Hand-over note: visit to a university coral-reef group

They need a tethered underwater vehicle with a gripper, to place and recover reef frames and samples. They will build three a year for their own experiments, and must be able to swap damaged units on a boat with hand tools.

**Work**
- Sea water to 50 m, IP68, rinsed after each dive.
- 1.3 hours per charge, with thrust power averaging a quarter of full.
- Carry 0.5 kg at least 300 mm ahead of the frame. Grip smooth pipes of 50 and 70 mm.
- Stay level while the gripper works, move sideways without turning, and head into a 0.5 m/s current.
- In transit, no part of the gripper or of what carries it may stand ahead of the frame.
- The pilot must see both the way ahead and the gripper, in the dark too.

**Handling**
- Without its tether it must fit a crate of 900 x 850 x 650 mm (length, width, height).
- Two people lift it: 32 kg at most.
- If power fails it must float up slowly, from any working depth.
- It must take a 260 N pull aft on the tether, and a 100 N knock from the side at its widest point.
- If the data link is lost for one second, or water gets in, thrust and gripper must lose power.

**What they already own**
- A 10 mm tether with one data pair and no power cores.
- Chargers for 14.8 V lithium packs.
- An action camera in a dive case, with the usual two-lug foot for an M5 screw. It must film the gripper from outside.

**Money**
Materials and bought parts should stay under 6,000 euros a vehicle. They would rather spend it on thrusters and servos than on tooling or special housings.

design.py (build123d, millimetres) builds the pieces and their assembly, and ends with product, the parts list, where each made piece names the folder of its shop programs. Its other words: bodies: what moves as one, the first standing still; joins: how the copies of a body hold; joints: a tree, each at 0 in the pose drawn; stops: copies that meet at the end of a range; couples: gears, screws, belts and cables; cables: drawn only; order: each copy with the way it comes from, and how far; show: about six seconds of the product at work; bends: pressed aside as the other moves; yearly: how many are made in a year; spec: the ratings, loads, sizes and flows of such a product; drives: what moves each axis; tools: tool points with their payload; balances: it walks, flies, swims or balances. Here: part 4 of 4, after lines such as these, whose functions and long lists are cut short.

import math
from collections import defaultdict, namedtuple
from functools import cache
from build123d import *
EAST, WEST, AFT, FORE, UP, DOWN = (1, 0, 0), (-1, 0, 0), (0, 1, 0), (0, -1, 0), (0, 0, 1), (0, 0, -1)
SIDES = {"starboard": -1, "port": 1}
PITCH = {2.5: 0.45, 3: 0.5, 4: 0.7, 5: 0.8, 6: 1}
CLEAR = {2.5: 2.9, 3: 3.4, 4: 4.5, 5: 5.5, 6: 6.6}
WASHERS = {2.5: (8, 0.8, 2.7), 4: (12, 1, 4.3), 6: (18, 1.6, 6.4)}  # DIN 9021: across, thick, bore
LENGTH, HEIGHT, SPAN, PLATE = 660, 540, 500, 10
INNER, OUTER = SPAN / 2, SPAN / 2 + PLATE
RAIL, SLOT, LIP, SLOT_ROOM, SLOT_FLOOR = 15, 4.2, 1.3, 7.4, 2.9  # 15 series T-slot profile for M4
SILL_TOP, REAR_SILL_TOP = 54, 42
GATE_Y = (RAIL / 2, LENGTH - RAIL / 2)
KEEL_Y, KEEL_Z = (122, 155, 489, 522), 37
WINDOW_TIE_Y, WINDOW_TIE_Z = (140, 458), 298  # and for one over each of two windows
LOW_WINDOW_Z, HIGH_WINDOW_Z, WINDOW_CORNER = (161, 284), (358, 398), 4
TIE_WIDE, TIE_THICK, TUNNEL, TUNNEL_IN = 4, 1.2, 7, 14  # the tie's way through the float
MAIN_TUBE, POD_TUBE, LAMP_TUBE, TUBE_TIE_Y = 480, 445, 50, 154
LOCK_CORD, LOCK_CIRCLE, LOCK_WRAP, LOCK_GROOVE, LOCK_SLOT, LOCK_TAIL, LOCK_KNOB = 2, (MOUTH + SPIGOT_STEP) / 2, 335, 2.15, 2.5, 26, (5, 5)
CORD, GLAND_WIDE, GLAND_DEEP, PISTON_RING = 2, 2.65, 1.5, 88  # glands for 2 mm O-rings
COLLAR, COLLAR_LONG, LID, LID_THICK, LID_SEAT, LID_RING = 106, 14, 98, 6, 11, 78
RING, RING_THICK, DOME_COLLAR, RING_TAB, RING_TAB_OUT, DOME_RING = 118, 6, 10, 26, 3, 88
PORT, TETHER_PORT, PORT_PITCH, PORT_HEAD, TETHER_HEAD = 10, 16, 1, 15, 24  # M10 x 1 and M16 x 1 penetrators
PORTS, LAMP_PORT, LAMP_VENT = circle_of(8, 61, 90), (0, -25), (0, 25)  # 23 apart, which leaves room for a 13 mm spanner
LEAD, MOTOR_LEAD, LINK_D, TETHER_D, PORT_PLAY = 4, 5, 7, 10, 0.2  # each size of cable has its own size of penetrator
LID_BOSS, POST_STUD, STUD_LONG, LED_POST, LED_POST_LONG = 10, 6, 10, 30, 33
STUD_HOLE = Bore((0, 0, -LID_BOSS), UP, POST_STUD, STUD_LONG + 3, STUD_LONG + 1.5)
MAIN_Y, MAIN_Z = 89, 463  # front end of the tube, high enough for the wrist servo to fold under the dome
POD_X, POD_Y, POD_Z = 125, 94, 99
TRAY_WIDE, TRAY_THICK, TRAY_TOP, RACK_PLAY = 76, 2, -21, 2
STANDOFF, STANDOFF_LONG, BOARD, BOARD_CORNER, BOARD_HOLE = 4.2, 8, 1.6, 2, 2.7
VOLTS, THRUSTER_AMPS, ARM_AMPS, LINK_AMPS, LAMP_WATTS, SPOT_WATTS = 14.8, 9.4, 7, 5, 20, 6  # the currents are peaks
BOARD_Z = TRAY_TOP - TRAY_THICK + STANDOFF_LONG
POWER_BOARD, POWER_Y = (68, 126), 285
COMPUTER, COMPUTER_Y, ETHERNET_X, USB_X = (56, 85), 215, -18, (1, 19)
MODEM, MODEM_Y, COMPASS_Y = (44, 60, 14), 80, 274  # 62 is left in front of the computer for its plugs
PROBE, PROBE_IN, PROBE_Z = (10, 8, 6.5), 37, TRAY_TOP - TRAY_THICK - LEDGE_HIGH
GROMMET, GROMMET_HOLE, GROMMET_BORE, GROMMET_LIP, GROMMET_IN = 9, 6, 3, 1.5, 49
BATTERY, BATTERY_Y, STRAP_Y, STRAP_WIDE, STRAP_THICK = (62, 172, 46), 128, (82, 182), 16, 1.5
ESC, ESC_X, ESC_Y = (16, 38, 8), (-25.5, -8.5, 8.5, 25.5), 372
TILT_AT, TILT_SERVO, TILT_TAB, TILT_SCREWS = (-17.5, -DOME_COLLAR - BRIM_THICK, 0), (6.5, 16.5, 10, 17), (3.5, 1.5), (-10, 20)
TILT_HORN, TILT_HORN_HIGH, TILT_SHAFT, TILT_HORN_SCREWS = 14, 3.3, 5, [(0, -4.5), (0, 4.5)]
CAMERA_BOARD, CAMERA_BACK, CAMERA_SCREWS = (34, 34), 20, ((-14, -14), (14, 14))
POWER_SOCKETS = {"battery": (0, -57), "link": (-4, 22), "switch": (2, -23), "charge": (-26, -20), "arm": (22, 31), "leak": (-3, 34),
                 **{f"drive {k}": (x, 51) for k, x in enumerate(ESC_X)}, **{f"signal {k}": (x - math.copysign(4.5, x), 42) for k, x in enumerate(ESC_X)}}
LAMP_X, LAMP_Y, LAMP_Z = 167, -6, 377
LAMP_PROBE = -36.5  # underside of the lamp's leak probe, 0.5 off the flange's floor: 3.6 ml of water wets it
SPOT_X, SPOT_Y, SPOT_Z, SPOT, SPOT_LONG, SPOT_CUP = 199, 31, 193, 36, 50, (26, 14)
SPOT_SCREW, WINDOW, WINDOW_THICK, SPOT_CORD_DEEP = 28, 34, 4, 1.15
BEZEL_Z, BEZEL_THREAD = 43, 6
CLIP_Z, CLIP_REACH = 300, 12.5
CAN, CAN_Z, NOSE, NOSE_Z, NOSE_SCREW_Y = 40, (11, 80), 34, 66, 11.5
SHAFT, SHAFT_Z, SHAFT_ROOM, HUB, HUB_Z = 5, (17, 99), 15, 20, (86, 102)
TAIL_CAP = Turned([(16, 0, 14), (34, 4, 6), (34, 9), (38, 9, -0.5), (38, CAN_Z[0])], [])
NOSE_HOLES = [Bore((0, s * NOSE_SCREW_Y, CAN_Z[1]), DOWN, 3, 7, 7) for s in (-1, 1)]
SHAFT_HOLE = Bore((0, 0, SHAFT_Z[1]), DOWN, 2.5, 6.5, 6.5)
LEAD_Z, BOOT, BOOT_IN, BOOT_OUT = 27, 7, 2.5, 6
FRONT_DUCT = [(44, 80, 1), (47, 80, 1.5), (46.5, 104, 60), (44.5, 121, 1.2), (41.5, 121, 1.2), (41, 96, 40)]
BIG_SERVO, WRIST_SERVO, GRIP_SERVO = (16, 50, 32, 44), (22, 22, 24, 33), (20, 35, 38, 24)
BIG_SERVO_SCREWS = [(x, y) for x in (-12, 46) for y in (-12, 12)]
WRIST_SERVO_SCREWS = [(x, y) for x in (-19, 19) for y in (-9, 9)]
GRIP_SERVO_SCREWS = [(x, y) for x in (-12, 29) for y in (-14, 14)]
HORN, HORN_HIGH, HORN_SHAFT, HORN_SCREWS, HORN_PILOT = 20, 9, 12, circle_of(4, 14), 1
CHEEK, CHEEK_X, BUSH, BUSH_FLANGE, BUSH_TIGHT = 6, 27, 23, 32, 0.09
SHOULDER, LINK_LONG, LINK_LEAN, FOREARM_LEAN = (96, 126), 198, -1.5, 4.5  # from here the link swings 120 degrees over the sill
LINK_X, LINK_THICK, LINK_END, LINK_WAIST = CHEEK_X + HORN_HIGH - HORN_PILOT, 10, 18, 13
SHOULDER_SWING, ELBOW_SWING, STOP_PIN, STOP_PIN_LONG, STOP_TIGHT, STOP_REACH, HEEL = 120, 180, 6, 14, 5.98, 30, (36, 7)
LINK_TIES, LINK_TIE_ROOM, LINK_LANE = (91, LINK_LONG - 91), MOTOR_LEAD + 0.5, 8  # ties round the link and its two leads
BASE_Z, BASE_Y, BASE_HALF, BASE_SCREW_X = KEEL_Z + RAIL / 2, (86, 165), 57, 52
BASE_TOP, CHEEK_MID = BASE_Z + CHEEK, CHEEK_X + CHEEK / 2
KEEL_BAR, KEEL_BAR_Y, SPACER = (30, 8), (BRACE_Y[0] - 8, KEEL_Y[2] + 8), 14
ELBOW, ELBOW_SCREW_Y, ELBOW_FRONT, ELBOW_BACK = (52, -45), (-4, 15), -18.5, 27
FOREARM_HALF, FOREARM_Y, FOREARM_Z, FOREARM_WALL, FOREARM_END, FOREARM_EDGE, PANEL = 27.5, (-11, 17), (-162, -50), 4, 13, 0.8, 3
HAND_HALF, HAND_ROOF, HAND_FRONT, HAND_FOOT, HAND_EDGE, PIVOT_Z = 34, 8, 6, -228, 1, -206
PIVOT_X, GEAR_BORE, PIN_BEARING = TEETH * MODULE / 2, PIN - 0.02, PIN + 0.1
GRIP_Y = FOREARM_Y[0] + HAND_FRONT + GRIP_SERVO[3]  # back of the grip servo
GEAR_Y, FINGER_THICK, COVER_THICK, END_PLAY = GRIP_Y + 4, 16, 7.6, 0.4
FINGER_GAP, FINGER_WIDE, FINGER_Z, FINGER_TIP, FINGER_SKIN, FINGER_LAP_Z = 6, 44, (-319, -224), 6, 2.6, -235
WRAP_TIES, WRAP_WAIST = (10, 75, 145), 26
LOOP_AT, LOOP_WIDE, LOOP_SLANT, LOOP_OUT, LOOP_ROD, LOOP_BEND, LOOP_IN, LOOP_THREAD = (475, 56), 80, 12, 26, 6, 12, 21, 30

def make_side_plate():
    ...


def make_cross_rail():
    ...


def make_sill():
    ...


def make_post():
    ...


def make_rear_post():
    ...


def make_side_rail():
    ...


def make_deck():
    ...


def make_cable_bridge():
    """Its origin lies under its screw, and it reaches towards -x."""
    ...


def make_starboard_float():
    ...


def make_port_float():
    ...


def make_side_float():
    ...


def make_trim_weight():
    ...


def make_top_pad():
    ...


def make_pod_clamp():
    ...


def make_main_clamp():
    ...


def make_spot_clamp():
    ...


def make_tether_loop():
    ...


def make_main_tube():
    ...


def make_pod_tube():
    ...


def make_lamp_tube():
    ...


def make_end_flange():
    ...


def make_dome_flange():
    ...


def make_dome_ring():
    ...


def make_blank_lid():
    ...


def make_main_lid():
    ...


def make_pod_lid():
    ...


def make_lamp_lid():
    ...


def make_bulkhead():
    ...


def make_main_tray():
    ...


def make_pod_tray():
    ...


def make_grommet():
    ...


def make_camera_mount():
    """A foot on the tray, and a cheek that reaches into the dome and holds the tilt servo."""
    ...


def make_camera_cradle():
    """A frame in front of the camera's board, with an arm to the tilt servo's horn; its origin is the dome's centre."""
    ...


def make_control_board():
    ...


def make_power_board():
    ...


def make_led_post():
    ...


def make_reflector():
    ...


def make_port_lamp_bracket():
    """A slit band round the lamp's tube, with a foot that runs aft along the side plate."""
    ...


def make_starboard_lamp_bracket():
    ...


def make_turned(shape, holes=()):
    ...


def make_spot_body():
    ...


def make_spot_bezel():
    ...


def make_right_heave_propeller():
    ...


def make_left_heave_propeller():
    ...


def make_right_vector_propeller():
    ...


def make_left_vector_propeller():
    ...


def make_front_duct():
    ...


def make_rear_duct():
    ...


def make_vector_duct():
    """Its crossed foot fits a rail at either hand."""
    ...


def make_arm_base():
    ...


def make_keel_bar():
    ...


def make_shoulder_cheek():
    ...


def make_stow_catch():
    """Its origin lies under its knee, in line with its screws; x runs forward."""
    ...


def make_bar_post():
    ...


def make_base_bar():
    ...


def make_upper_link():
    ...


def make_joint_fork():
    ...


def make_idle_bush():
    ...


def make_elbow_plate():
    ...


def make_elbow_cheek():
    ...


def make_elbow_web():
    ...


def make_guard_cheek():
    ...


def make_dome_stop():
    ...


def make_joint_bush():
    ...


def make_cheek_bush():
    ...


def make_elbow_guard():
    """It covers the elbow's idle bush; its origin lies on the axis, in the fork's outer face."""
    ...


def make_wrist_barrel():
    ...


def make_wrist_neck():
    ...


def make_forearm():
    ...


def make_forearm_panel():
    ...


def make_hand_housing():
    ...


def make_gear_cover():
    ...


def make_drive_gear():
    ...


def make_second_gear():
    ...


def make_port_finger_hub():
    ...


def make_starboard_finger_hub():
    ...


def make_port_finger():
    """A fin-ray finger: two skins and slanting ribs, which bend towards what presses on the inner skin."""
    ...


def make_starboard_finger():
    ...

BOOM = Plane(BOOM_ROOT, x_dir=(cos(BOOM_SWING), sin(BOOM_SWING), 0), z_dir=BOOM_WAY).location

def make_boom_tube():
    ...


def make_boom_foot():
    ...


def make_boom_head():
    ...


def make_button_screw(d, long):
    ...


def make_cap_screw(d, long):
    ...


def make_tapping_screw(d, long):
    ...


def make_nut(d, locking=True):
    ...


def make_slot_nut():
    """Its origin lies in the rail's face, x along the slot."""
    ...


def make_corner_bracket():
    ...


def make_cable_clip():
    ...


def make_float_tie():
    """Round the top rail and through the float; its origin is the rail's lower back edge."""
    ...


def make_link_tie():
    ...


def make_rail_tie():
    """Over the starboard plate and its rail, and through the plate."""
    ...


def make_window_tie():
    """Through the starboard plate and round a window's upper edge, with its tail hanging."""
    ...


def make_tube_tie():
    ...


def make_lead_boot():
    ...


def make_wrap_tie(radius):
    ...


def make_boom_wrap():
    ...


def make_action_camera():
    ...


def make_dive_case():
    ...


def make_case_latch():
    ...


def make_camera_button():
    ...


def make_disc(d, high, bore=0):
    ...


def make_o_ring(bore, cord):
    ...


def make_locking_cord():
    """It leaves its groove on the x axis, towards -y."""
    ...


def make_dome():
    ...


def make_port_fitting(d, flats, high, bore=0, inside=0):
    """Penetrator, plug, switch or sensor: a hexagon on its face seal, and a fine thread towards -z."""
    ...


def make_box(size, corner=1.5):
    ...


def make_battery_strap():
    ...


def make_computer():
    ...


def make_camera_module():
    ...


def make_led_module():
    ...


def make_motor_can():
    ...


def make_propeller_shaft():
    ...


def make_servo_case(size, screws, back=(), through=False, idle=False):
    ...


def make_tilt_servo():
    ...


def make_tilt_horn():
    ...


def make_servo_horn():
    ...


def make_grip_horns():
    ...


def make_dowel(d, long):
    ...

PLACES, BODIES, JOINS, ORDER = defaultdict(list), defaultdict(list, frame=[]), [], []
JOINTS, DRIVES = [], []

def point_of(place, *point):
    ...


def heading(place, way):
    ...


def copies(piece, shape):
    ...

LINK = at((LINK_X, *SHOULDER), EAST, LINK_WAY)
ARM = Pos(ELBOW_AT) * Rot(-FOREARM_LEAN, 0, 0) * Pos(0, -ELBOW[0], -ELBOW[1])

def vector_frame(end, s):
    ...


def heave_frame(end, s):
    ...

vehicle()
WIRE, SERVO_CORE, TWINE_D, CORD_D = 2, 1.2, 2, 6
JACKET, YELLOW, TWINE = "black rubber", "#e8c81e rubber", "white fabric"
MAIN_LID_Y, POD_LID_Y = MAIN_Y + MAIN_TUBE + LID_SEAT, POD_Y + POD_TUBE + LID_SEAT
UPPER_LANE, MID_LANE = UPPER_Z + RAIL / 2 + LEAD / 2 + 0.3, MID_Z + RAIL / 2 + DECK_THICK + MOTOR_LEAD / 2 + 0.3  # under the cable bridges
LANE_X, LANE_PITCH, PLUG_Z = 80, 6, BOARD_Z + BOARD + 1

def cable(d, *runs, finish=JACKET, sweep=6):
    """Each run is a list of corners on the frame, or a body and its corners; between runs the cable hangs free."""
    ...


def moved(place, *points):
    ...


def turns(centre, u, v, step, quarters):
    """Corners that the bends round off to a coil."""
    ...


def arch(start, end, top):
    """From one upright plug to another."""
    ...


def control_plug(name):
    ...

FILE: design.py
def through_main_lid(s, port, socket, crest, aft):
    """From aft of the lid, through a penetrator and down onto the control board."""
    x, z, plug = -s * PORTS[port][0], MAIN_Z + PORTS[port][1], control_plug(socket)
    return [(x, aft, z), (x, MAIN_LID_Y - 9, z), (*plug[:2], MAIN_Z + crest), plug]


def along_lane(s, lane, y, socket):
    """From y aft over the upper rails to the control board; lanes count outward from the main housing."""
    x, aft = s * (LANE_X + lane * LANE_PITCH), MAIN_LID_Y + 42 + lane * LANE_PITCH
    return [(x, y, UPPER_LANE), (x, aft, UPPER_LANE), *through_main_lid(s, 2 - lane, socket, 1 + 21 * lane, aft)]


def lamp_leads(side):
    s = SIDES[side]
    x, z, led_y = s * LAMP_X, LAMP_Z + LAMP_PORT[1], LAMP_Y + LAMP_TUBE + LID_SEAT - LID_BOSS - LED_POST_LONG
    yield cable(LEAD, [(x, led_y, LAMP_Z - LED_POST / 2 - LEAD / 2), (x, 38, z), (x, 98, z), *along_lane(s, 0, 102, f"{side} lamp")])
    low, branch = LAMP_Z + LAMP_PROBE + PROBE[2] / 2, 26  # here the leak probe's two cores leave the lead
    yield cable(WIRE, [(x, LAMP_Y + LAMP_TUBE + LID_SEAT - PROBE[0], low), (x, branch, low), (x, branch, z + 1.2)])
    x, clip_x, clip_y = s * SPOT_X, s * (INNER - RAIL - 3.7), GATE_Y[0] + CLIP_REACH
    if side == "port":  # its lead hangs in a bight that is too short to reach the thruster, and the clip holds a cord
        rise = [(x, 90, SPOT_Z), (155, 90, SPOT_Z), (93, 90, 274)]
        yield cable(TWINE_D, [(clip_x, clip_y, CLIP_Z + 8), (clip_x, clip_y, SPOT_Z + SPOT_SCREW), (x + SPOT / 2, clip_y, SPOT_Z + 8)], finish=TWINE)
    else:
        rise = [(x, 72, SPOT_Z), (s * 222, 68, 232), (clip_x, clip_y, 240), (clip_x, clip_y, CLIP_Z + 30), (clip_x, 112, 350)]
    yield cable(LEAD, [(x, SPOT_Y - SPOT_LONG + SPOT_CUP[1], SPOT_Z), *rise, *along_lane(s, 1, 112, f"{side} spot")])


def power_plug(name):
    return POWER_SOCKETS[name][0], POWER_Y + POWER_SOCKETS[name][1], PLUG_Z


def probe_lead(tube, plug):
    """From a leak probe, up through the tray and onto its board."""
    low, slot = PROBE_Z - PROBE[2] / 2, tube - GROMMET_IN
    return [(0, tube - PROBE_IN - PROBE[1] / 2, low), (0, slot, low), (0, slot, -4), (*plug[:2], -4), plug]


def arm_leads():
    """One lead from each pod, and from each servo that it reaches a second lead to the next. The leads for elbow and wrist leave the keel
    under a bridge, loop in front of the shoulder, are tied along the link and cross the elbow on its axis; the grip's has a loop for the wrist's half turn."""
    beside, (y, z), end = LINK_X + LINK_THICK + MOTOR_LEAD / 2 + 0.25, ELBOW, SHOULDER[0] + BIG_SERVO[1]
    back, aft, low = FOREARM_Y[1] + MOTOR_LEAD / 2 + 0.3, POD_LID_Y + 62, BASE_Z + MOTOR_LEAD / 2 + 0.3

    def from_pod(s):
        plug = power_plug("arm")
        inside = moved(Pos(s * POD_X, POD_Y, POD_Z), plug, (*plug[:2], 16), (0, ESC_Y, 14), (0, POD_TUBE - 25, 0), (0, aft - POD_Y, 0))
        return [*inside, (s * 40, aft, low), (s * 40, 270, low)]

    def past_shoulder(x, lane):
        return [(x, KEEL_Y[1] - 8, low + 6), (x, KEEL_Y[0] + 12, low), (x, 58, low), (x - 8, 56, 100)], (
            "upper arm", moved(LINK, (LINK_TIES[0] - 12, lane, beside - LINK_X), (LINK_TIES[1] + 12, lane, beside - LINK_X)))

    yield cable(MOTOR_LEAD, [*from_pod(-1), (-6, 200, SHOULDER[1]), (-6, end, SHOULDER[1])])
    on_keel, on_link = past_shoulder(72, -LINK_LANE)
    yield cable(MOTOR_LEAD, [(14, end, SHOULDER[1]), (14, 200, SHOULDER[1]), (72, 205, low + 8), *on_keel], on_link,
                ("elbow", moved(ARM, (60, y, z), (60, y, -20), (60, 28, 14), (14, 28, 14), (-6, y, -10), (-6, y, z + BIG_SERVO[0]))), sweep=8)
    on_keel, on_link = past_shoulder(80, LINK_LANE)
    yield cable(MOTOR_LEAD, [*from_pod(1), (80, 215, low + 5), *on_keel], on_link,
                ("elbow", moved(ARM, (70, y, z), (70, y, z + 16), (beside + 1, 12, 2), (beside, -30, 12), (10, -32, 14), (10, -WRIST_SERVO[2] / 2, 14))), sweep=8)
    yield cable(MOTOR_LEAD, ("elbow", moved(ARM, (WRIST_SERVO[1], 0, 28), (beside + 14, 0, 28), (beside + 8, 8, -40), (74, 20, -145), (36, 26, -145), (43, 28, -99), (20, 28, -102))),
                ("forearm", moved(ARM, (3, back + 2, -127), (-3, back + 2, -153), (54, 18, -150), (54, 7, -180), (PIVOT_X + GRIP_SERVO[2] / 2, 7, -180))), sweep=8)


def pod_leads(side):
    s = SIDES[side]
    pod, top = Pos(s * POD_X, POD_Y, POD_Z), TRAY_TOP + ESC[2]
    lid, plug = POD_LID_Y - POD_Y, power_plug

    def port(k):
        return -PORTS[k][0], PORTS[k][1]

    def from_vector(end):
        root = point_of(vector_frame(end, s), CAN / 2 - BOOT_IN, 0, LEAD_Z)
        return [[root, (*root[:2], MID_LANE + 14 * (1 - end))]]

    def from_heave(end, hang, window):
        root, boot, free, corner = moved(heave_frame(end, s), *((r, 0, LEAD_Z) for r in (CAN / 2 - BOOT_IN, CAN / 2, CAN / 2 + BOOT_OUT, CAN / 2 + 25)))
        return [[root, boot], [free, corner, (s * (OUTER + 14), hang, 392), (s * (OUTER + 16), window, 366), (s * (INNER - 25), window + 20 * (1, -1)[end], 364)]]

    # The thrusters' leads run aft over the deck, and down behind the pods
    for lane, (start, join) in enumerate([(from_vector(0), 300), (from_heave(0, 118, 190), 330), (from_heave(1, 535, 472), 440), (from_vector(1), 462)]):
        x, aft, k = s * (17 + 7 * lane), POD_LID_Y + 52 + 7 * lane, lane if s > 0 else 3 - lane
        u, v = port((6, 7, 1, 2)[k])
        inside = [(u, aft - POD_Y, v), (u, lid - 14, v), (ESC_X[k], ESC_Y + ESC[1] / 2 + 12, TRAY_TOP + 5), (ESC_X[k], ESC_Y + ESC[1] / 2, TRAY_TOP + 5)]
        yield cable(MOTOR_LEAD, *start[:-1], [*start[-1], (x, join, MID_LANE), (x, aft, MID_LANE), (x, aft, 215 - 12 * lane), *moved(pod, *inside)])
    u, v = port(0)
    link = moved(pod, plug("link"), (*plug("link")[:2], 22), (u, lid - 50, v), (u, lid + 42, v))
    aft = MAIN_LID_Y + 46
    yield cable(LINK_D, [*link, (s * 205, POD_LID_Y + 42, 175), (s * 205, aft, 325), (-s * PORTS[3][0], aft, 350), *through_main_lid(s, 3, f"{side} link", 27, aft)], sweep=3.6)
    for k, x in enumerate(ESC_X):
        yield cable(LEAD, moved(pod, *arch((x, ESC_Y - 7, top), plug(f"drive {k}"), 3)), finish="red rubber")
        yield cable(WIRE, moved(pod, *arch((plug(f"signal {k}")[0], ESC_Y, top), plug(f"signal {k}"), 7)), finish="white rubber")
    for x, finish in ((-3.6, JACKET), (3.6, "red rubber")):
        yield cable(LEAD, moved(pod, (x, BATTERY_Y + BATTERY[1] / 2, 14), (x, plug("battery")[1], 14), (x, *plug("battery")[1:])), finish=finish)
    for k, name, lane in ((3, "switch", 14), (5, "charge", -15)):
        u, v = port(k)
        yield cable(WIRE + 1, moved(pod, (u, lid - 10, v), (u, lid - 16, v), (0.4 * lane, lid - 40, -4), (0.4 * lane, ESC_Y + 12, 14), (lane, ESC_Y - 30, 27), (*plug(name)[:2], 22), plug(name)))
    yield cable(WIRE, moved(pod, *probe_lead(POD_TUBE, plug("leak"))))


def main_leads():
    """Inside the main housing."""
    main, lid, jack = Pos(0, MAIN_Y, MAIN_Z), MAIN_LID_Y - MAIN_Y, (COMPUTER_Y - COMPUTER[1] / 2, BOARD_Z + BOARD + 6)
    modem, tilt, (x, y, _) = TRAY_TOP + MODEM[2], TILT_AT[0] - TILT_SERVO[3] + 3.5, TILT_AT

    def plug(name):
        return point_of(main.inverse(), *control_plug(name))

    yield cable(WIRE + 1, moved(main, (0, lid, 0), (0, lid - 25, 0), (0, lid - 75, 36), (-4, MODEM_Y, 34), (-4, MODEM_Y, modem)), finish="#2b57a5 rubber")
    yield cable(WIRE, moved(main, *arch(plug("modem"), (-8, MODEM_Y + 20, modem), 18)))
    yield cable(WIRE, moved(main, *arch(plug("computer"), (24, COMPUTER_Y + 26, BOARD_Z + BOARD + 8.5), 10)))
    yield cable(WIRE, moved(main, *arch(plug("compass"), (-4, COMPASS_Y, TRAY_TOP + 4), 2)))
    yield cable(WIRE, moved(main, *probe_lead(MAIN_TUBE, plug("leak"))))
    yield cable(WIRE, moved(main, (0, lid - 8, PORTS[4][1]), (0, lid - 15, PORTS[4][1]), (6, lid - 30, -12), (*plug("depth")[:2], 0), plug("depth")))
    yield cable(LEAD, moved(main, (ETHERNET_X, *jack), (ETHERNET_X, jack[0] - 35, jack[1]), (-16, MODEM_Y + 34, 10), (-16, MODEM_Y + 8, 10), (-16, MODEM_Y + 8, modem)), finish="#9b9c98 rubber")
    for k, colour in enumerate(("black", "red", "white"), -1):
        lead = moved(main, (tilt, y + TILT_SERVO[1], 0), (tilt, 40, 0), (-28, 80, 14), (*plug("tilt")[:2], 14), plug("tilt"))
        yield cable(SERVO_CORE, moved(Pos(k * SERVO_CORE, 0, 0), *lead), finish=f"{colour} rubber")
    # The camera's lead turns with it as far as the tilt axis
    yield cable(WIRE, ("camera", moved(main, (0, y + CAMERA_BACK, 0), (0, y + CAMERA_BACK + 6, 0), (21, y + CAMERA_BACK + 6, 0), (21, y, 0), (27, y, 0))),
                moved(main, (29, y, 0), (35, y, 0), (34, 36, -4), (USB_X[1], MODEM_Y + 40, 2), (USB_X[1], jack[0] - 25, jack[1]), (USB_X[1], *jack)))

def rigging():
    """The tether's near end with its strain relief, and the cords that stay the boom."""
    coil = turns((-OUTER - 38, 560, 68), (0, 0, -36), (0, -60, 0), (-12, 0, 0), 6)
    yield cable(TETHER_D, [(0, MAIN_LID_Y, MAIN_Z), (0, LENGTH + 25, MAIN_Z), (-170, LENGTH + 30, 270), (-OUTER - 25, LENGTH + 35, 40), (-OUTER - 38, 625, 32), *coil,
                           (-400, 510, 160), (-500, 520, 205)], finish=YELLOW, sweep=8)
    yield cable(CORD_D, turns((-OUTER - 38, 522, 45), (26, 0, 0), (0, 0, 26), (0, 8, 0), 11), finish="#12a585 fabric")
    low, high, off = SILL_TOP - 2 * RAIL - 3.5, SILL_TOP + 3.5, 3.5
    for x, start in ((0, (-22, 14, 152)), (40, (-18, -25, 156))):
        yield cable(TWINE_D, [point_of(BOOM, *start), (x + 4, -off, high), (x, -off, low), (x - 2, RAIL + off, low), (x - 4, RAIL + off, high), (x - 5, 2, high - 2)], finish=TWINE, sweep=3.6)
    yield cable(TWINE_D, [point_of(BOOM, -12, 25, 146), (SPOT_X + 18, -6, SPOT_Z + 24), (SPOT_X - 20, -5, SPOT_Z + 20), (SPOT_X - 20, -5, SPOT_Z - 20), (SPOT_X + 18, -6, SPOT_Z - 21), point_of(BOOM, -16, 22, 140)], finish=TWINE, sweep=10)
    for start, slack, x in (((-26, -4, 16), (160, -24, 58), 185), ((0, -27, 62), (232, -8, 62), 236)):  # lashings from the wrap, round the sill
        yield cable(TWINE_D, [point_of(BOOM, *start), slack, (x, -off, high - RAIL), (x, -off, low), (x, RAIL + off, low), (x, RAIL + off, low + RAIL), (x, RAIL, low + RAIL + 10)], finish=TWINE, sweep=3.6)
    for x in (-55, 18):  # the loops of their knots hang under the sill
        yield cable(TWINE_D, [(x, 4, low), (x - 2, 4, 3), (x - 22, 12, 3), (x - 22, 12, low + 2)], finish=TWINE)
    x = -INNER + TWINE_D / 2  # a cord across the starboard window, from its tie to the next post
    yield cable(TWINE_D, [(x, WINDOW_TIE_Y[1] - TIE_WIDE / 2, LOW_WINDOW_Z[1]), (x, 175, 187)], finish=TWINE)


def harness():
    return [*(lead for side in SIDES for lead in (*pod_leads(side), *lamp_leads(side))), *arm_leads(), *main_leads(), *rigging()]


if __name__ == "__main__":
    assembly = Compound(children=[
        *copies("Side plate", make_side_plate()),  # Side plate
        *copies("Sill", make_sill()),  # Sill
        *copies("Cross rail", make_cross_rail()),  # Cross rail
        *copies("Post", make_post()),  # Post
        *copies("Corner bracket", make_corner_bracket()),  # Corner bracket
        *copies("Rear post", make_rear_post()),  # Rear post
        *copies("Spot body", make_spot_body()),  # Spot body
        *copies("Spot resin", make_disc(PORT - PORT_PITCH, SPOT_LONG - SPOT_CUP[1] - LID_THICK, LEAD)),  # Spot resin
        *copies("Spot LED", make_disc(SPOT_CUP[0] - 0.1, SPOT_CUP[1] - 0.2)),  # Spot LED
        *copies("Spot O-ring", make_o_ring(26, 1.5)),  # Spot O-ring
        *copies("Spot window", make_disc(WINDOW, WINDOW_THICK)),  # Spot window
        *copies("Spot bezel", make_spot_bezel()),  # Spot bezel
        *copies("Lamp penetrator", make_port_fitting(PORT, 13, PORT_HEAD, bore=LEAD + PORT_PLAY)),  # Lamp penetrator
        *copies("Motor penetrator", make_port_fitting(PORT, 13, PORT_HEAD, bore=MOTOR_LEAD + PORT_PLAY)),  # Motor penetrator
        *copies("Link penetrator", make_port_fitting(PORT, 13, PORT_HEAD, bore=LINK_D + PORT_PLAY)),  # Link penetrator
        *copies("Spot clamp", make_spot_clamp()),  # Spot clamp
        *copies("Cable clip", make_cable_clip()),  # Cable clip
        *copies("Boom foot", make_boom_foot()),  # Boom foot
        *copies("Boom tube", make_boom_tube()),  # Boom tube
        *copies("Boom head", make_boom_head()),  # Boom head
        *copies("Dive case", make_dive_case()),  # Dive case
        *copies("Action camera", make_action_camera()),  # Action camera
        *copies("Camera button", make_camera_button()),  # Camera button
        *copies("Case latch", make_case_latch()),  # Case latch
        *copies("Boom wrap", make_boom_wrap()),  # Boom wrap
        *copies("Wrap tie", make_wrap_tie(WRAP_WAIST)),  # Wrap tie
        *copies("Starboard float", make_starboard_float()),  # Starboard float
        *copies("Float tie", make_float_tie()),  # Float tie
        *copies("Port float", make_port_float()),  # Port float
        *copies("Top pad", make_top_pad()),  # Top pad
        *copies("Trim weight", make_trim_weight()),  # Trim weight
        *copies("Main tray", make_main_tray()),  # Main tray
        *copies("Grommet", make_grommet()),  # Grommet
        *copies("Bulkhead", make_bulkhead()),  # Bulkhead
        *copies("Camera mount", make_camera_mount()),  # Camera mount
        *copies("Tilt servo", make_tilt_servo()),  # Tilt servo
        *copies("Tilt horn", make_tilt_horn()),  # Tilt horn
        *copies("Camera cradle", make_camera_cradle()),  # Camera cradle
        *copies("Camera module", make_camera_module()),  # Camera module
        *copies("Control board", make_control_board()),  # Control board
        *copies("Computer", make_computer()),  # Computer
        *copies("Tether modem", make_box(MODEM)),  # Tether modem
        *copies("Inertial unit", make_box((20, 14, 4))),  # Inertial unit
        *copies("Leak probe", make_box(PROBE)),  # Leak probe
        *copies("End flange", make_end_flange()),  # End flange
        *copies("Piston O-ring", make_o_ring(PISTON_RING, CORD)),  # Piston O-ring
        *copies("Lid O-ring", make_o_ring(LID_RING, CORD)),  # Lid O-ring
        *copies("Main lid", make_main_lid()),  # Main lid
        *copies("Tether penetrator", make_port_fitting(TETHER_PORT, 19, TETHER_HEAD, bore=TETHER_D + PORT_PLAY)),  # Tether penetrator
        *copies("Vent plug", make_port_fitting(PORT, 13, 11)),  # Vent plug
        *copies("Main tube", make_main_tube()),  # Main tube
        *copies("Locking cord", make_locking_cord()),  # Locking cord
        *copies("Main clamp", make_main_clamp()),  # Main clamp
        *copies("Tube tie", make_tube_tie()),  # Tube tie
        *copies("Dome flange", make_dome_flange()),  # Dome flange
        *copies("Dome O-ring", make_o_ring(DOME_RING, CORD)),  # Dome O-ring
        *copies("Dome", make_dome()),  # Dome
        *copies("Dome ring", make_dome_ring()),  # Dome ring
        *copies("Cable bridge", make_cable_bridge()),  # Cable bridge
        *copies("Side rail", make_side_rail()),  # Side rail
        *copies("Side float", make_side_float()),  # Side float
        *copies("Rail tie", make_rail_tie()),  # Rail tie
        *copies("Window tie", make_window_tie()),  # Window tie
        *copies("Propeller shaft", make_propeller_shaft()),  # Propeller shaft
        *copies("Motor can", make_motor_can()),  # Motor can
        *copies("Lead boot", make_lead_boot()),  # Lead boot
        *copies("Tail cap", make_turned(TAIL_CAP)),  # Tail cap
        *copies("Front duct", make_front_duct()),  # Front duct
        *copies("Right heave propeller", make_right_heave_propeller()),  # Right heave propeller
        *copies("Rear duct", make_rear_duct()),  # Rear duct
        *copies("Left heave propeller", make_left_heave_propeller()),  # Left heave propeller
        *copies("Arm base", make_arm_base()),  # Arm base
        *copies("Shoulder cheek", make_shoulder_cheek()),  # Shoulder cheek
        *copies("Bar post", make_bar_post()),  # Bar post
        *copies("Keel bar", make_keel_bar()),  # Keel bar
        *copies("Base bar", make_base_bar()),  # Base bar
        *copies("Joint servo", make_servo_case(BIG_SERVO, BIG_SERVO_SCREWS, idle=True)),  # Joint servo
        *copies("Joint horn", make_servo_horn()),  # Joint horn
        *copies("Joint bush", make_joint_bush()),  # Joint bush
        *copies("Cheek bush", make_cheek_bush()),  # Cheek bush
        *copies("Upper link", make_upper_link()),  # Upper link
        *copies("Joint fork", make_joint_fork()),  # Joint fork
        *copies("Idle bush", make_idle_bush()),  # Idle bush
        *copies("Elbow plate", make_elbow_plate()),  # Elbow plate
        *copies("Wrist servo", make_servo_case(WRIST_SERVO, WRIST_SERVO_SCREWS)),  # Wrist servo
        *copies("Wrist horn", make_servo_horn()),  # Wrist horn
        *copies("Wrist barrel", make_wrist_barrel()),  # Wrist barrel
        *copies("Elbow cheek", make_elbow_cheek()),  # Elbow cheek
        *copies("Guard cheek", make_guard_cheek()),  # Guard cheek
        *copies("Dome stop", make_dome_stop()),  # Dome stop
        *copies("Stow catch", make_stow_catch()),  # Stow catch
        *copies("Elbow web", make_elbow_web()),  # Elbow web
        *copies("Elbow guard", make_elbow_guard()),  # Elbow guard
        *copies("Forearm", make_forearm()),  # Forearm
        *copies("Forearm panel", make_forearm_panel()),  # Forearm panel
        *copies("Wrist neck", make_wrist_neck()),  # Wrist neck
        *copies("Hand housing", make_hand_housing()),  # Hand housing
        *copies("Grip servo", make_servo_case(GRIP_SERVO, GRIP_SERVO_SCREWS[2:], GRIP_SERVO_SCREWS, through=True)),  # Grip servo
        *copies("Grip horns", make_grip_horns()),  # Grip horns
        *copies("Drive gear", make_drive_gear()),  # Drive gear
        *copies("Port finger hub", make_port_finger_hub()),  # Port finger hub
        *copies("Port finger", make_port_finger()),  # Port finger
        *copies("Second gear", make_second_gear()),  # Second gear
        *copies("Starboard finger hub", make_starboard_finger_hub()),  # Starboard finger hub
        *copies("Starboard finger", make_starboard_finger()),  # Starboard finger
        *copies("Gear cover", make_gear_cover()),  # Gear cover
        *copies("Link tie", make_link_tie()),  # Link tie
        *copies("Spacer", make_disc(SPACER, CHEEK, CLEAR[4])),  # Spacer
        *copies("Pod tray", make_pod_tray()),  # Pod tray
        *copies("Power board", make_power_board()),  # Power board
        *copies("Speed controller", make_box(ESC)),  # Speed controller
        *copies("Battery", make_box(BATTERY, 4)),  # Battery
        *copies("Battery strap", make_battery_strap()),  # Battery strap
        *copies("Pod lid", make_pod_lid()),  # Pod lid
        *copies("Main switch", make_port_fitting(PORT, 13, 22, inside=10)),  # Main switch
        *copies("Charge socket", make_port_fitting(PORT, 13, 24, inside=10)),  # Charge socket
        *copies("Depth sensor", make_port_fitting(PORT, 13, 9, inside=8)),  # Depth sensor
        *copies("Pod tube", make_pod_tube()),  # Pod tube
        *copies("Pod clamp", make_pod_clamp()),  # Pod clamp
        *copies("Blank lid", make_blank_lid()),  # Blank lid
        *copies("Vector duct", make_vector_duct()),  # Vector duct
        *copies("Left vector propeller", make_left_vector_propeller()),  # Left vector propeller
        *copies("Right vector propeller", make_right_vector_propeller()),  # Right vector propeller
        *copies("Deck", make_deck()),  # Deck
        *copies("Tether loop", make_tether_loop()),  # Tether loop
        *copies("Lamp lid", make_lamp_lid()),  # Lamp lid
        *copies("LED post", make_led_post()),  # LED post
        *copies("Lamp LED", make_led_module()),  # Lamp LED
        *copies("Reflector", make_reflector()),  # Reflector
        *copies("Lamp tube", make_lamp_tube()),  # Lamp tube
        *copies("Starboard lamp bracket", make_starboard_lamp_bracket()),  # Starboard lamp bracket
        *copies("Port lamp bracket", make_port_lamp_bracket()),  # Port lamp bracket
        *copies("Black screw M3x12", make_button_screw(3, 12)),  # Black screw M3x12
        *copies("Black screw M4x14", make_button_screw(4, 14)),  # Black screw M4x14
        *copies("Button screw M2.5x6", make_button_screw(2.5, 6)),  # Button screw M2.5x6
        *copies("Button screw M2.5x8", make_button_screw(2.5, 8)),  # Button screw M2.5x8
        *copies("Button screw M3x10", make_button_screw(3, 10)),  # Button screw M3x10
        *copies("Button screw M3x12", make_button_screw(3, 12)),  # Button screw M3x12
        *copies("Button screw M3x14", make_button_screw(3, 14)),  # Button screw M3x14
        *copies("Button screw M3x16", make_button_screw(3, 16)),  # Button screw M3x16
        *copies("Button screw M3x8", make_button_screw(3, 8)),  # Button screw M3x8
        *copies("Button screw M4x10", make_button_screw(4, 10)),  # Button screw M4x10
        *copies("Button screw M4x12", make_button_screw(4, 12)),  # Button screw M4x12
        *copies("Button screw M4x14", make_button_screw(4, 14)),  # Button screw M4x14
        *copies("Button screw M4x18", make_button_screw(4, 18)),  # Button screw M4x18
        *copies("Button screw M4x25", make_button_screw(4, 25)),  # Button screw M4x25
        *copies("Button screw M4x30", make_button_screw(4, 30)),  # Button screw M4x30
        *copies("Button screw M4x6", make_button_screw(4, 6)),  # Button screw M4x6
        *copies("Button screw M4x8", make_button_screw(4, 8)),  # Button screw M4x8
        *copies("Cap screw M2.5x10", make_cap_screw(2.5, 10)),  # Cap screw M2.5x10
        *copies("Cap screw M3x10", make_cap_screw(3, 10)),  # Cap screw M3x10
        *copies("Cap screw M3x12", make_cap_screw(3, 12)),  # Cap screw M3x12
        *copies("Cap screw M3x16", make_cap_screw(3, 16)),  # Cap screw M3x16
        *copies("Cap screw M3x20", make_cap_screw(3, 20)),  # Cap screw M3x20
        *copies("Cap screw M4x16", make_cap_screw(4, 16)),  # Cap screw M4x16
        *copies("Cap screw M4x20", make_cap_screw(4, 20)),  # Cap screw M4x20
        *copies("Cap screw M4x30", make_cap_screw(4, 30)),  # Cap screw M4x30
        *copies("Cap screw M4x40", make_cap_screw(4, 40)),  # Cap screw M4x40
        *copies("Cap screw M5x25", make_cap_screw(5, 25)),  # Cap screw M5x25
        *copies("Dowel 2x8", make_dowel(2, 8)),  # Dowel 2x8
        *copies("Dowel 2x14", make_dowel(2, 14)),  # Dowel 2x14
        *copies("Dowel 3x10", make_dowel(3, 10)),  # Dowel 3x10
        *copies("Dowel 3x12", make_dowel(3, 12)),  # Dowel 3x12
        *copies("Dowel 3x16", make_dowel(3, 16)),  # Dowel 3x16
        *copies("Dowel 6x14", make_dowel(6, 14)),  # Dowel 6x14
        *copies("Dowel 6x20", make_dowel(6, 20)),  # Dowel 6x20
        *copies("Dowel 6x32", make_dowel(6, 32)),  # Dowel 6x32
        *copies("Lock nut M3", make_nut(3)),  # Lock nut M3
        *copies("Lock nut M4", make_nut(4)),  # Lock nut M4
        *copies("Lock nut M5", make_nut(5)),  # Lock nut M5
        *copies("Lock nut M6", make_nut(6)),  # Lock nut M6
        *copies("Nut M6", make_nut(6, locking=False)),  # Nut M6
        *copies("Slot nut", make_slot_nut()),  # Slot nut
        *copies("Standoff", make_disc(STANDOFF, STANDOFF_LONG, 2.5)),  # Standoff
        *copies("Tapping screw 2.2x6.5", make_tapping_screw(2.2, 6.5)),  # Tapping screw 2.2x6.5
        *copies("Tapping screw 2.2x9.5", make_tapping_screw(2.2, 9.5)),  # Tapping screw 2.2x9.5
        *copies("Tapping screw 2.9x13", make_tapping_screw(2.9, 13)),  # Tapping screw 2.9x13
        *copies("Tapping screw 2.9x16", make_tapping_screw(2.9, 16)),  # Tapping screw 2.9x16
        *copies("Tapping screw 2.9x9.5", make_tapping_screw(2.9, 9.5)),  # Tapping screw 2.9x9.5
        *copies("Washer M2.5", make_disc(*WASHERS[2.5])),  # Washer M2.5
        *copies("Washer M4", make_disc(*WASHERS[4])),  # Washer M4
        *copies("Washer M6", make_disc(*WASHERS[6])),  # Washer M6
    ])


def made(name, material, finish, **more):
    return name, {"folder": name.lower().replace(" ", "_"), "material": material, "finish": finish, **more}


def bought(name, what, finish, material, **more):
    return name, {"bought": what, "finish": finish, "material": material, **more}


def standard(name, what, finish="stainless steel"):
    return name, {"bought": what, "finish": finish, "material": "stainless steel 316"}


def thread(male, d, pitch, start, end):
    return {"male": male, "d": d, "pitch": pitch, "from": list(start), "to": list(end)}


def tapped(points, z, deep, d=3):
    return [thread(False, d, PITCH[d], (x, y, z), (x, y, z + deep)) for x, y in points]


def fitting(name, what, finish, grams, d=PORT):
    return bought(name, what, finish, ALUMINIUM, grams=grams, threads=[thread(True, d, PORT_PITCH, (0, 0, 0), (0, 0, -LID_THICK))])


ALUMINIUM, PROFILE, SHEET, STAINLESS = "aluminium 6061-T6", "aluminium 6063-T6", "aluminium 5052-H32", "stainless steel 316"
BLACK, BLUE, GREEN, RED, NATURAL, HARD_GREY = (f"{colour} anodised aluminium" for colour in ("#202124", "#1478a0", "#17a078", "#cf2f38", "#c9cbcc", "#55564f"))
BLACK_PRINT, TAN, PINK, FINGER_BLUE = "#1d1e20 plastic", "#c4946c plastic", "#d8a9a4 plastic", "#1f6fc4 plastic"
SCREW_KINDS = {"Button screw": "ISO7380", "Black screw": "ISO7380", "Cap screw": "ISO4762", "Tapping screw": "TAPPING", "Lock nut": "ISO10511", "Nut": "ISO4032", "Dowel": "ISO2338"}
BUS_SERVO = "steel gearbox, two ball bearings, absolute encoder, RS-485 with angle and current read back, current limit"
JOINT_SERVO = f"sealed servo 150 kg cm with idle shaft, 14.8 V 3.5 A, 350:1 {BUS_SERVO}"
SMALL_SERVO = f"sealed servo 35 kg cm, 14.8 V 1.5 A, 275:1 {BUS_SERVO}"
FLAT_SERVO = f"sealed two-horn servo 60 kg cm, 14.8 V 2 A, 350:1 {BUS_SERVO}"
MICRO_SERVO = "micro servo 1.5 kg cm, 5 V 0.6 A, metal gearbox, potentiometer"
MOTOR = "sealed oil-filled brushless thruster motor 40 x 80 for 100 m, 14.8 V 7 A, 300 rpm/V, with potted lead and cross-drilled shaft"
ACTION_CAMERA = "action camera with its own battery, in a dive case"
HORN_THREADS = tapped(HORN_SCREWS, HORN_HIGH, -7.5)

PIECES = dict([
    made("Side plate", "HDPE", "#141517 plastic"),
    *(made(name, PROFILE, BLACK) for name in ("Cross rail", "Sill", "Post", "Rear post", "Side rail")),
    made("Deck", SHEET, BLACK), made("Keel bar", ALUMINIUM, BLACK),
    *(made(f"{where} float", "foam", "#26272a plastic") for where in ("Starboard", "Port", "Side")),  # rigid PVC buoyancy foam, good for 50 m
    made("Trim weight", STAINLESS, "black paint"),
    made("Top pad", "foam", "#cdb78e plastic"),
    *(made(name, "PETG", BLACK_PRINT) for name in ("Pod clamp", "Main clamp", "Cable bridge", "Port lamp bracket", "Starboard lamp bracket")),
    *(made(name, "ASA", BLACK_PRINT) for name in ("Front duct", "Rear duct", "Vector duct", "Forearm panel", "Boom foot", "Boom head")),
    made("Spot clamp", "PETG", PINK),
    made("Tether loop", STAINLESS, "stainless steel", threads=[thread(True, LOOP_ROD, PITCH[LOOP_ROD], (x, 0, -LOOP_IN), (x, 0, LOOP_THREAD - LOOP_IN)) for x in (0, LOOP_WIDE)]),
    *(made(name, "acrylic", "clear") for name in ("Main tube", "Pod tube", "Lamp tube")),
    made("End flange", ALUMINIUM, GREEN), made("Dome ring", ALUMINIUM, RED),
    *(made(name, ALUMINIUM, BLACK) for name in ("Dome flange", "Blank lid", "Main lid", "Pod lid")),
    made("Lamp lid", ALUMINIUM, BLACK, threads=[thread(False, POST_STUD, PITCH[POST_STUD], STUD_HOLE.at, (0, 0, STUD_HOLE.tap - LID_BOSS))]),
    made("LED post", ALUMINIUM, "aluminium", threads=[thread(True, POST_STUD, PITCH[POST_STUD], (0, 0, -2), (0, 0, -STUD_LONG))]),
    made("Reflector", "aluminium 1050-H14", "polished aluminium"),
    made("Spot body", ALUMINIUM, NATURAL, threads=[thread(True, SPOT, 1, (0, 0, BEZEL_Z), (0, 0, SPOT_LONG))]),
    made("Spot bezel", ALUMINIUM, NATURAL, threads=[thread(False, SPOT, 1, (0, 0, 0), (0, 0, BEZEL_THREAD))]),
    *(made(name, "PETG", "#e6e4de plastic") for name in ("Bulkhead", "Camera mount", "Camera cradle")),
    *(made(name, SHEET, "aluminium") for name in ("Main tray", "Pod tray")),
    *(made(name, "FR4", "green") for name in ("Control board", "Power board")),
    *(made(f"{hand} {kind} propeller", "resin", "#2b2c2e plastic") for hand in ("Right", "Left") for kind in ("heave", "vector")),
    *(made(name, ALUMINIUM, BLUE) for name in (
        "Base bar", "Upper link", "Elbow plate", "Elbow cheek", "Elbow web", "Guard cheek", "Wrist barrel", "Wrist neck", "Forearm", "Arm base", "Shoulder cheek", "Bar post",
        "Port finger hub", "Starboard finger hub")),
    made("Joint fork", ALUMINIUM, BLACK), made("Dome stop", ALUMINIUM, BLACK), made("Elbow guard", "PETG", "#9b9c98 plastic"),
    made("Stow catch", "stainless spring steel 301", "stainless steel", flexible=True),
    *(made(name, "acetal (POM)", BLACK_PRINT) for name in ("Joint bush", "Cheek bush", "Idle bush")),
    *(made(name, "PETG", TAN) for name in ("Hand housing", "Gear cover")),
    *(made(name, ALUMINIUM, HARD_GREY) for name in ("Drive gear", "Second gear")),
    *(made(f"{side.title()} finger", "TPU", FINGER_BLUE) for side in SIDES),
    made("Boom tube", ALUMINIUM, "aluminium"),
    *(standard(name, f"{SCREW_KINDS[kind]} {size}", "blackened steel" if kind == "Black screw" else "stainless steel")
      for name in PLACES for kind, _, size in [name.rpartition(" ")] if kind in SCREW_KINDS),
    standard("Standoff", f"STANDOFF M2.5x{STANDOFF_LONG}"),
    *(bought(name, f"ORING {size}", "black rubber", "rubber NBR") for name, size in (
        ("Piston O-ring", f"{PISTON_RING}x{CORD}"), ("Lid O-ring", f"{LID_RING}x{CORD}"), ("Dome O-ring", f"{DOME_RING}x{CORD}"), ("Spot O-ring", "26x1.5"))),
    *(bought(f"Washer M{d}", f"wide washer M{d}, DIN 9021", "stainless steel", STAINLESS) for d in WASHERS),
    bought("Slot nut", "slot nut M4 for 15 series profile", "stainless steel", STAINLESS, grams=1, threads=[thread(False, 4, PITCH[4], (0, 0, -LIP), (0, 0, -3.9))]),
    bought("Corner bracket", "anodised corner bracket for 15 series profile", NATURAL, PROFILE, grams=6),
    bought("Spacer", f"spacer {SPACER} x {CLEAR[4]} x {CHEEK}", NATURAL, ALUMINIUM, grams=2),
    bought("Cable clip", "P-clip for 4 to 5 mm cable", "stainless steel", STAINLESS, grams=3),
    *(bought(name, "cable tie 4 x 200", finish, "PA6", grams=1, flexible=True) for name, finish in (
        ("Float tie", "white plastic"), ("Wrap tie", "black plastic"), ("Link tie", "black plastic"), ("Rail tie", "white plastic"), ("Window tie", "white plastic"))),
    bought("Tube tie", "cable tie 4 x 370", "white plastic", "PA6", grams=2, flexible=True),
    bought("Locking cord", f"nylon locking cord {LOCK_CORD} x 300 with pull knob", "black plastic", "PA6", grams=1, flexible=True),
    bought("Grommet", f"rubber grommet, {GROMMET_BORE} mm bore, for a {GROMMET_HOLE} mm hole in {TRAY_THICK} mm sheet", "black rubber", "rubber EPDM"),
    bought("Battery strap", "hook-and-loop strap 16 x 250", "black fabric", "fabric", grams=4),
    bought("Boom wrap", "polyethylene foam packing sleeve", "#c3c5cc plastic", "foam", grams=20),
    bought("Dive case", ACTION_CAMERA, "clear", "PC", grams=70), bought("Action camera", ACTION_CAMERA, "#2e2f33 plastic", "ABS", grams=115),
    bought("Camera button", ACTION_CAMERA, "stainless steel", STAINLESS, grams=3), bought("Case latch", ACTION_CAMERA, BLACK_PRINT, "PC", grams=3),
    bought("Dome", "optical acrylic dome 90 x 3.5 with brim", "clear", "acrylic", grams=57),
    bought("Spot window", f"acrylic window {WINDOW} x {WINDOW_THICK}", "clear", "acrylic", grams=4),
    bought("Spot resin", "two-part casting resin for electronics", BLACK_PRINT, "resin", grams=2),
    bought("Lamp LED", f"LED lamp module {VOLTS} V {LAMP_WATTS} W on a metal-core board, with driver and thermal cut-back", "white", "aluminium 5052-H32", grams=6),
    bought("Spot LED", f"LED lamp module {VOLTS} V {SPOT_WATTS} W with lens, driver and thermal cut-back", "white", "acrylic", grams=9),
    bought("Motor can", MOTOR, BLACK, ALUMINIUM, grams=238, threads=tapped([hole.at[:2] for hole in NOSE_HOLES], CAN_Z[1], -NOSE_HOLES[0].tap)),
    bought("Tail cap", MOTOR, "#c9c8b4 anodised aluminium", ALUMINIUM, grams=22), bought("Lead boot", MOTOR, "black rubber", "rubber CR", grams=1),
    bought("Propeller shaft", MOTOR, "stainless steel", STAINLESS, grams=12, threads=tapped([(0, 0)], SHAFT_Z[1], -SHAFT_HOLE.tap, SHAFT_HOLE.d)),
    *(fitting(f"{kind} penetrator", f"penetrator M10 x 1 for {d} mm cable, with face O-ring and compression seal", BLACK, 6)
      for kind, d in (("Lamp", LEAD), ("Motor", MOTOR_LEAD), ("Link", LINK_D))),
    fitting("Tether penetrator", f"penetrator M16 x 1 for {TETHER_D} mm cable, with face O-ring and compression seal", RED, 16, TETHER_PORT),
    fitting("Vent plug", "vacuum test plug with 0.5 bar relief valve, M10 x 1, with face O-ring", RED, 6),
    fitting("Main switch", "sealed rotary switch M10 x 1, 26 V 10 A, with face O-ring", RED, 14),
    fitting("Charge socket", "two-pole underwater bulkhead connector M10 x 1, 5 A, with face O-ring and sealing cap", BLACK, 14),
    fitting("Depth sensor", "pressure sensor 30 bar, 5 V I2C, M10 x 1, with face O-ring", RED, 12),
    bought("Battery", "lithium battery 4S 14.8 V 14 Ah, with balancing protection board and thermistor, 60 A", "#2b57a5 plastic", "PVC", grams=1080),
    bought("Speed controller", "reversible brushless speed controller 7 to 26 V 20 A, with XT30 and signal plugs", "#222 plastic", "FR4", grams=14),
    bought("Computer", "Raspberry Pi 4 single-board computer 5 V 6 W with heat sink", "green", "FR4", grams=55),
    bought("Tether modem", "power-line Ethernet modem 7 to 28 V 2 W", "#1f4f9a plastic", "FR4", grams=35),
    bought("Inertial unit", "nine-axis inertial sensor module 5 V, I2C", "#5a2a82 plastic", "FR4", grams=3),
    bought("Leak probe", "leak sensor probe, sponge tip", "#d9c45a plastic", "FR4", grams=1),
    bought("Camera module", "low-light USB camera module 5 V 1 W with M12 lens", "#202124 plastic", "FR4", grams=17),
    bought("Tilt servo", MICRO_SERVO, "#202124 plastic", "PA6-GF30", grams=8),
    bought("Tilt horn", MICRO_SERVO, NATURAL, ALUMINIUM, grams=2, threads=tapped(TILT_HORN_SCREWS, TILT_HORN_HIGH, 0.1 - TILT_HORN_HIGH, 2.5)),
    bought("Joint servo", JOINT_SERVO, BLACK, ALUMINIUM, grams=190, threads=tapped(BIG_SERVO_SCREWS, 0, -9)),
    bought("Joint horn", JOINT_SERVO, NATURAL, ALUMINIUM, grams=15, threads=HORN_THREADS),
    bought("Wrist servo", SMALL_SERVO, "#303136 anodised aluminium", ALUMINIUM, grams=72, threads=tapped(WRIST_SERVO_SCREWS, 0, -9)),
    bought("Wrist horn", SMALL_SERVO, NATURAL, ALUMINIUM, grams=12, threads=HORN_THREADS),
    bought("Grip servo", FLAT_SERVO, BLACK, ALUMINIUM, grams=105, threads=[*tapped(GRIP_SERVO_SCREWS[2:], 0, -9), *tapped(GRIP_SERVO_SCREWS, -GRIP_SERVO[3], 9)]),
    bought("Grip horns", FLAT_SERVO, NATURAL, ALUMINIUM, grams=15, threads=tapped(HORN_SCREWS, GEAR_Y - GRIP_Y, GRIP_Y - GEAR_Y + 0.1)),
])

THRUSTERS = [joint["name"] for joint in JOINTS if "range" not in joint]


def cruise(turns):
    return {name: 360 * turns for name in THRUSTERS}


product = {
    "name": "Tethered work ROV with a folding arm and fin-ray gripper",
    "yearly": 3,
    "pieces": PIECES,
    "bodies": BODIES,
    "joins": JOINS,
    # Folded and without power, the catch holds the shoulder, and the elbow is shut in between its dowel and the dome stop.
    "joints": [
        {"name": "shoulder", "type": "hinge", "on": "frame", "moves": "upper arm", "at": [CHEEK_MID, *SHOULDER], "axis": EAST, "range": [0, SHOULDER_SWING]},
        {"name": "elbow", "type": "hinge", "on": "upper arm", "moves": "elbow", "at": point_of(ARM, CHEEK_MID, *ELBOW), "axis": WEST, "range": [0, ELBOW_SWING]},
        {"name": "wrist", "type": "hinge", "on": "elbow", "moves": "forearm", "at": point_of(ARM, 0, 0, CHEEK / 2), "axis": heading(ARM, DOWN), "range": [-90, 90]},
        {"name": "grip", "type": "hinge", "on": "forearm", "moves": "port finger", "at": point_of(ARM, PIVOT_X, GEAR_Y, PIVOT_Z), "axis": heading(ARM, FORE), "range": [-2, 26]},
        {"name": "second finger", "type": "hinge", "on": "forearm", "moves": "starboard finger", "at": point_of(ARM, -PIVOT_X, GEAR_Y, PIVOT_Z), "axis": heading(ARM, FORE)},
        *JOINTS],
    "stops": [
        {"joint": "shoulder", "at": 0, "between": ["Joint fork-1", "Shoulder cheek-1"]},
        {"joint": "shoulder", "at": SHOULDER_SWING, "between": ["Upper link-1", "Dowel 6x14-1"]},
        {"joint": "elbow", "at": 0, "between": ["Dowel 6x14-2", "Upper link-1"]},
        {"joint": "elbow", "at": ELBOW_SWING, "between": ["Dowel 6x14-3", "Upper link-1"]}],
    "bends": [["Stow catch-1", "Joint fork-1"]],
    "couples": [{"follows": "second finger", "drive": "grip", "ratio": -1, "between": ["Second gear-1", "Drive gear-1"]}],
    "drives": [
        {"joint": "shoulder", "by": ["Joint servo-1", "Joint horn-1"], "rated": 7, "peak": 14.7, "speed": 45, "brake": False},
        {"joint": "elbow", "by": ["Joint servo-2", "Joint horn-2"], "rated": 7, "peak": 14.7, "speed": 45, "brake": False},
        {"joint": "wrist", "by": ["Wrist servo-1", "Wrist horn-1"], "rated": 1.5, "peak": 3.4, "speed": 60, "brake": False},
        {"joint": "grip", "by": ["Grip servo-1", "Grip horns-1"], "rated": 3, "peak": 5.8, "speed": 30, "brake": False},
        *DRIVES],
    "tools": [{"on": "Hand housing-1", "at": point_of(ARM, 0, GEAR_Y + FINGER_THICK / 2, FINGER_Z[0] + 25), "payload_kg": 0.5}],
    "balances": True,
    # Rails, with their peak currents
    #   14.8 V, 19 A and 26 A: each pod's battery -> two fuses, 25 and 30 A -> two 30 A relays -> two speed controllers each -> one potted lead to each thruster.
    #   14.8 V, 7 A: each pod's second relay -> 7.5 A fuse -> arm lead (2 x 0.75 mm2, and an RS-485 pair): from starboard to shoulder and elbow, from port to wrist and grip.
    #   14.8 V, 5 A: each battery -> 7.5 A fuse -> main switch -> link cable, and through a diode the relay coils.
    #     The link has 4 x 0.5 mm2 for this rail and its return, and 8 x 0.14 mm2 for RUN, four pulses, the pod's leak probe and the RS-485 pair.
    #   14.8 V, 1.8 A: each link -> a 2.5 A and a 1 A fuse -> the lamp and the spot of its own side -> a switch for each.
    #     The lamp's lead has 2 x 0.25 mm2 for this rail and its return, and 2 x 0.14 mm2 for its leak probe.
    #   14.4 V, 1.2 A: both links -> a Schottky diode each -> the two converters, and through a 1 A fuse the modem. Either pack alone keeps them alive.
    #   5 V, 2 A: converter on the control board -> microcontroller, PWM chip, bus driver, computer, camera (USB), inertial unit, depth sensor, five leak probes.
    #   5 V, 1 A: a second converter -> three-core lead -> tilt servo, with its pulse from the PWM chip.
    #   16.8 V, 3 A: charger -> socket in the pod's lid -> diode, which keeps its pins dead -> 5 A fuse -> battery.
    # The arm's servos have no brakes. They wake without torque and report their angles, so the arm goes on from wherever it lies;
    #   the grip closes to a set current, 1 A at its rated torque, and never stalls. The thrusters commutate without sensors.
    # Stop: all four relay coils return through the control board's RUN transistor. The surface stop button, 0.5 s without the link
    #   or a leak in any of the three main housings or the two large lamps drops them, and with them the thrusters and the arm; each main switch drops its own pod's two.
    # The surface console with its stop button is left out. The action camera runs on its own battery and has no lead.
    "cables": harness(),
    "order": ORDER,
    "show": [
        {"light": True, "seconds": 0.3},
        {"move": {"shoulder": 7.5, "elbow": 18, **cruise(1)}, "seconds": 0.5},
        {"move": {"shoulder": 16, "elbow": 38, **cruise(2)}, "seconds": 0.6},
        {"move": {"shoulder": 62, "elbow": 135, "grip": 25, "camera": 35, **cruise(5)}, "seconds": 1.4},
        {"move": {"wrist": 90, **cruise(7)}, "seconds": 0.8},
        {"move": {"grip": 2, **cruise(8)}, "seconds": 0.6},
        {"move": {"shoulder": 30, "elbow": 110, "wrist": 0, "camera": -12, **cruise(11)}, "seconds": 1.2},
        {"move": {"grip": 20, **cruise(12)}, "seconds": 0.6}],
    "spec": {"grams": 27000, "volts": VOLTS, "ip": 68, "depth_m": 50, "run_hours": 1.3,
             "loads": [{"on": "Tether loop-1", "newtons": 260, "way": AFT}, {"on": "Front duct-1", "newtons": 30, "way": DOWN},
                       {"on": "Front duct-1", "newtons": 100, "way": WEST, "at": point_of(heave_frame(0, 1), -FRONT_DUCT[2][0], 0, FRONT_DUCT[2][1])}]},
}
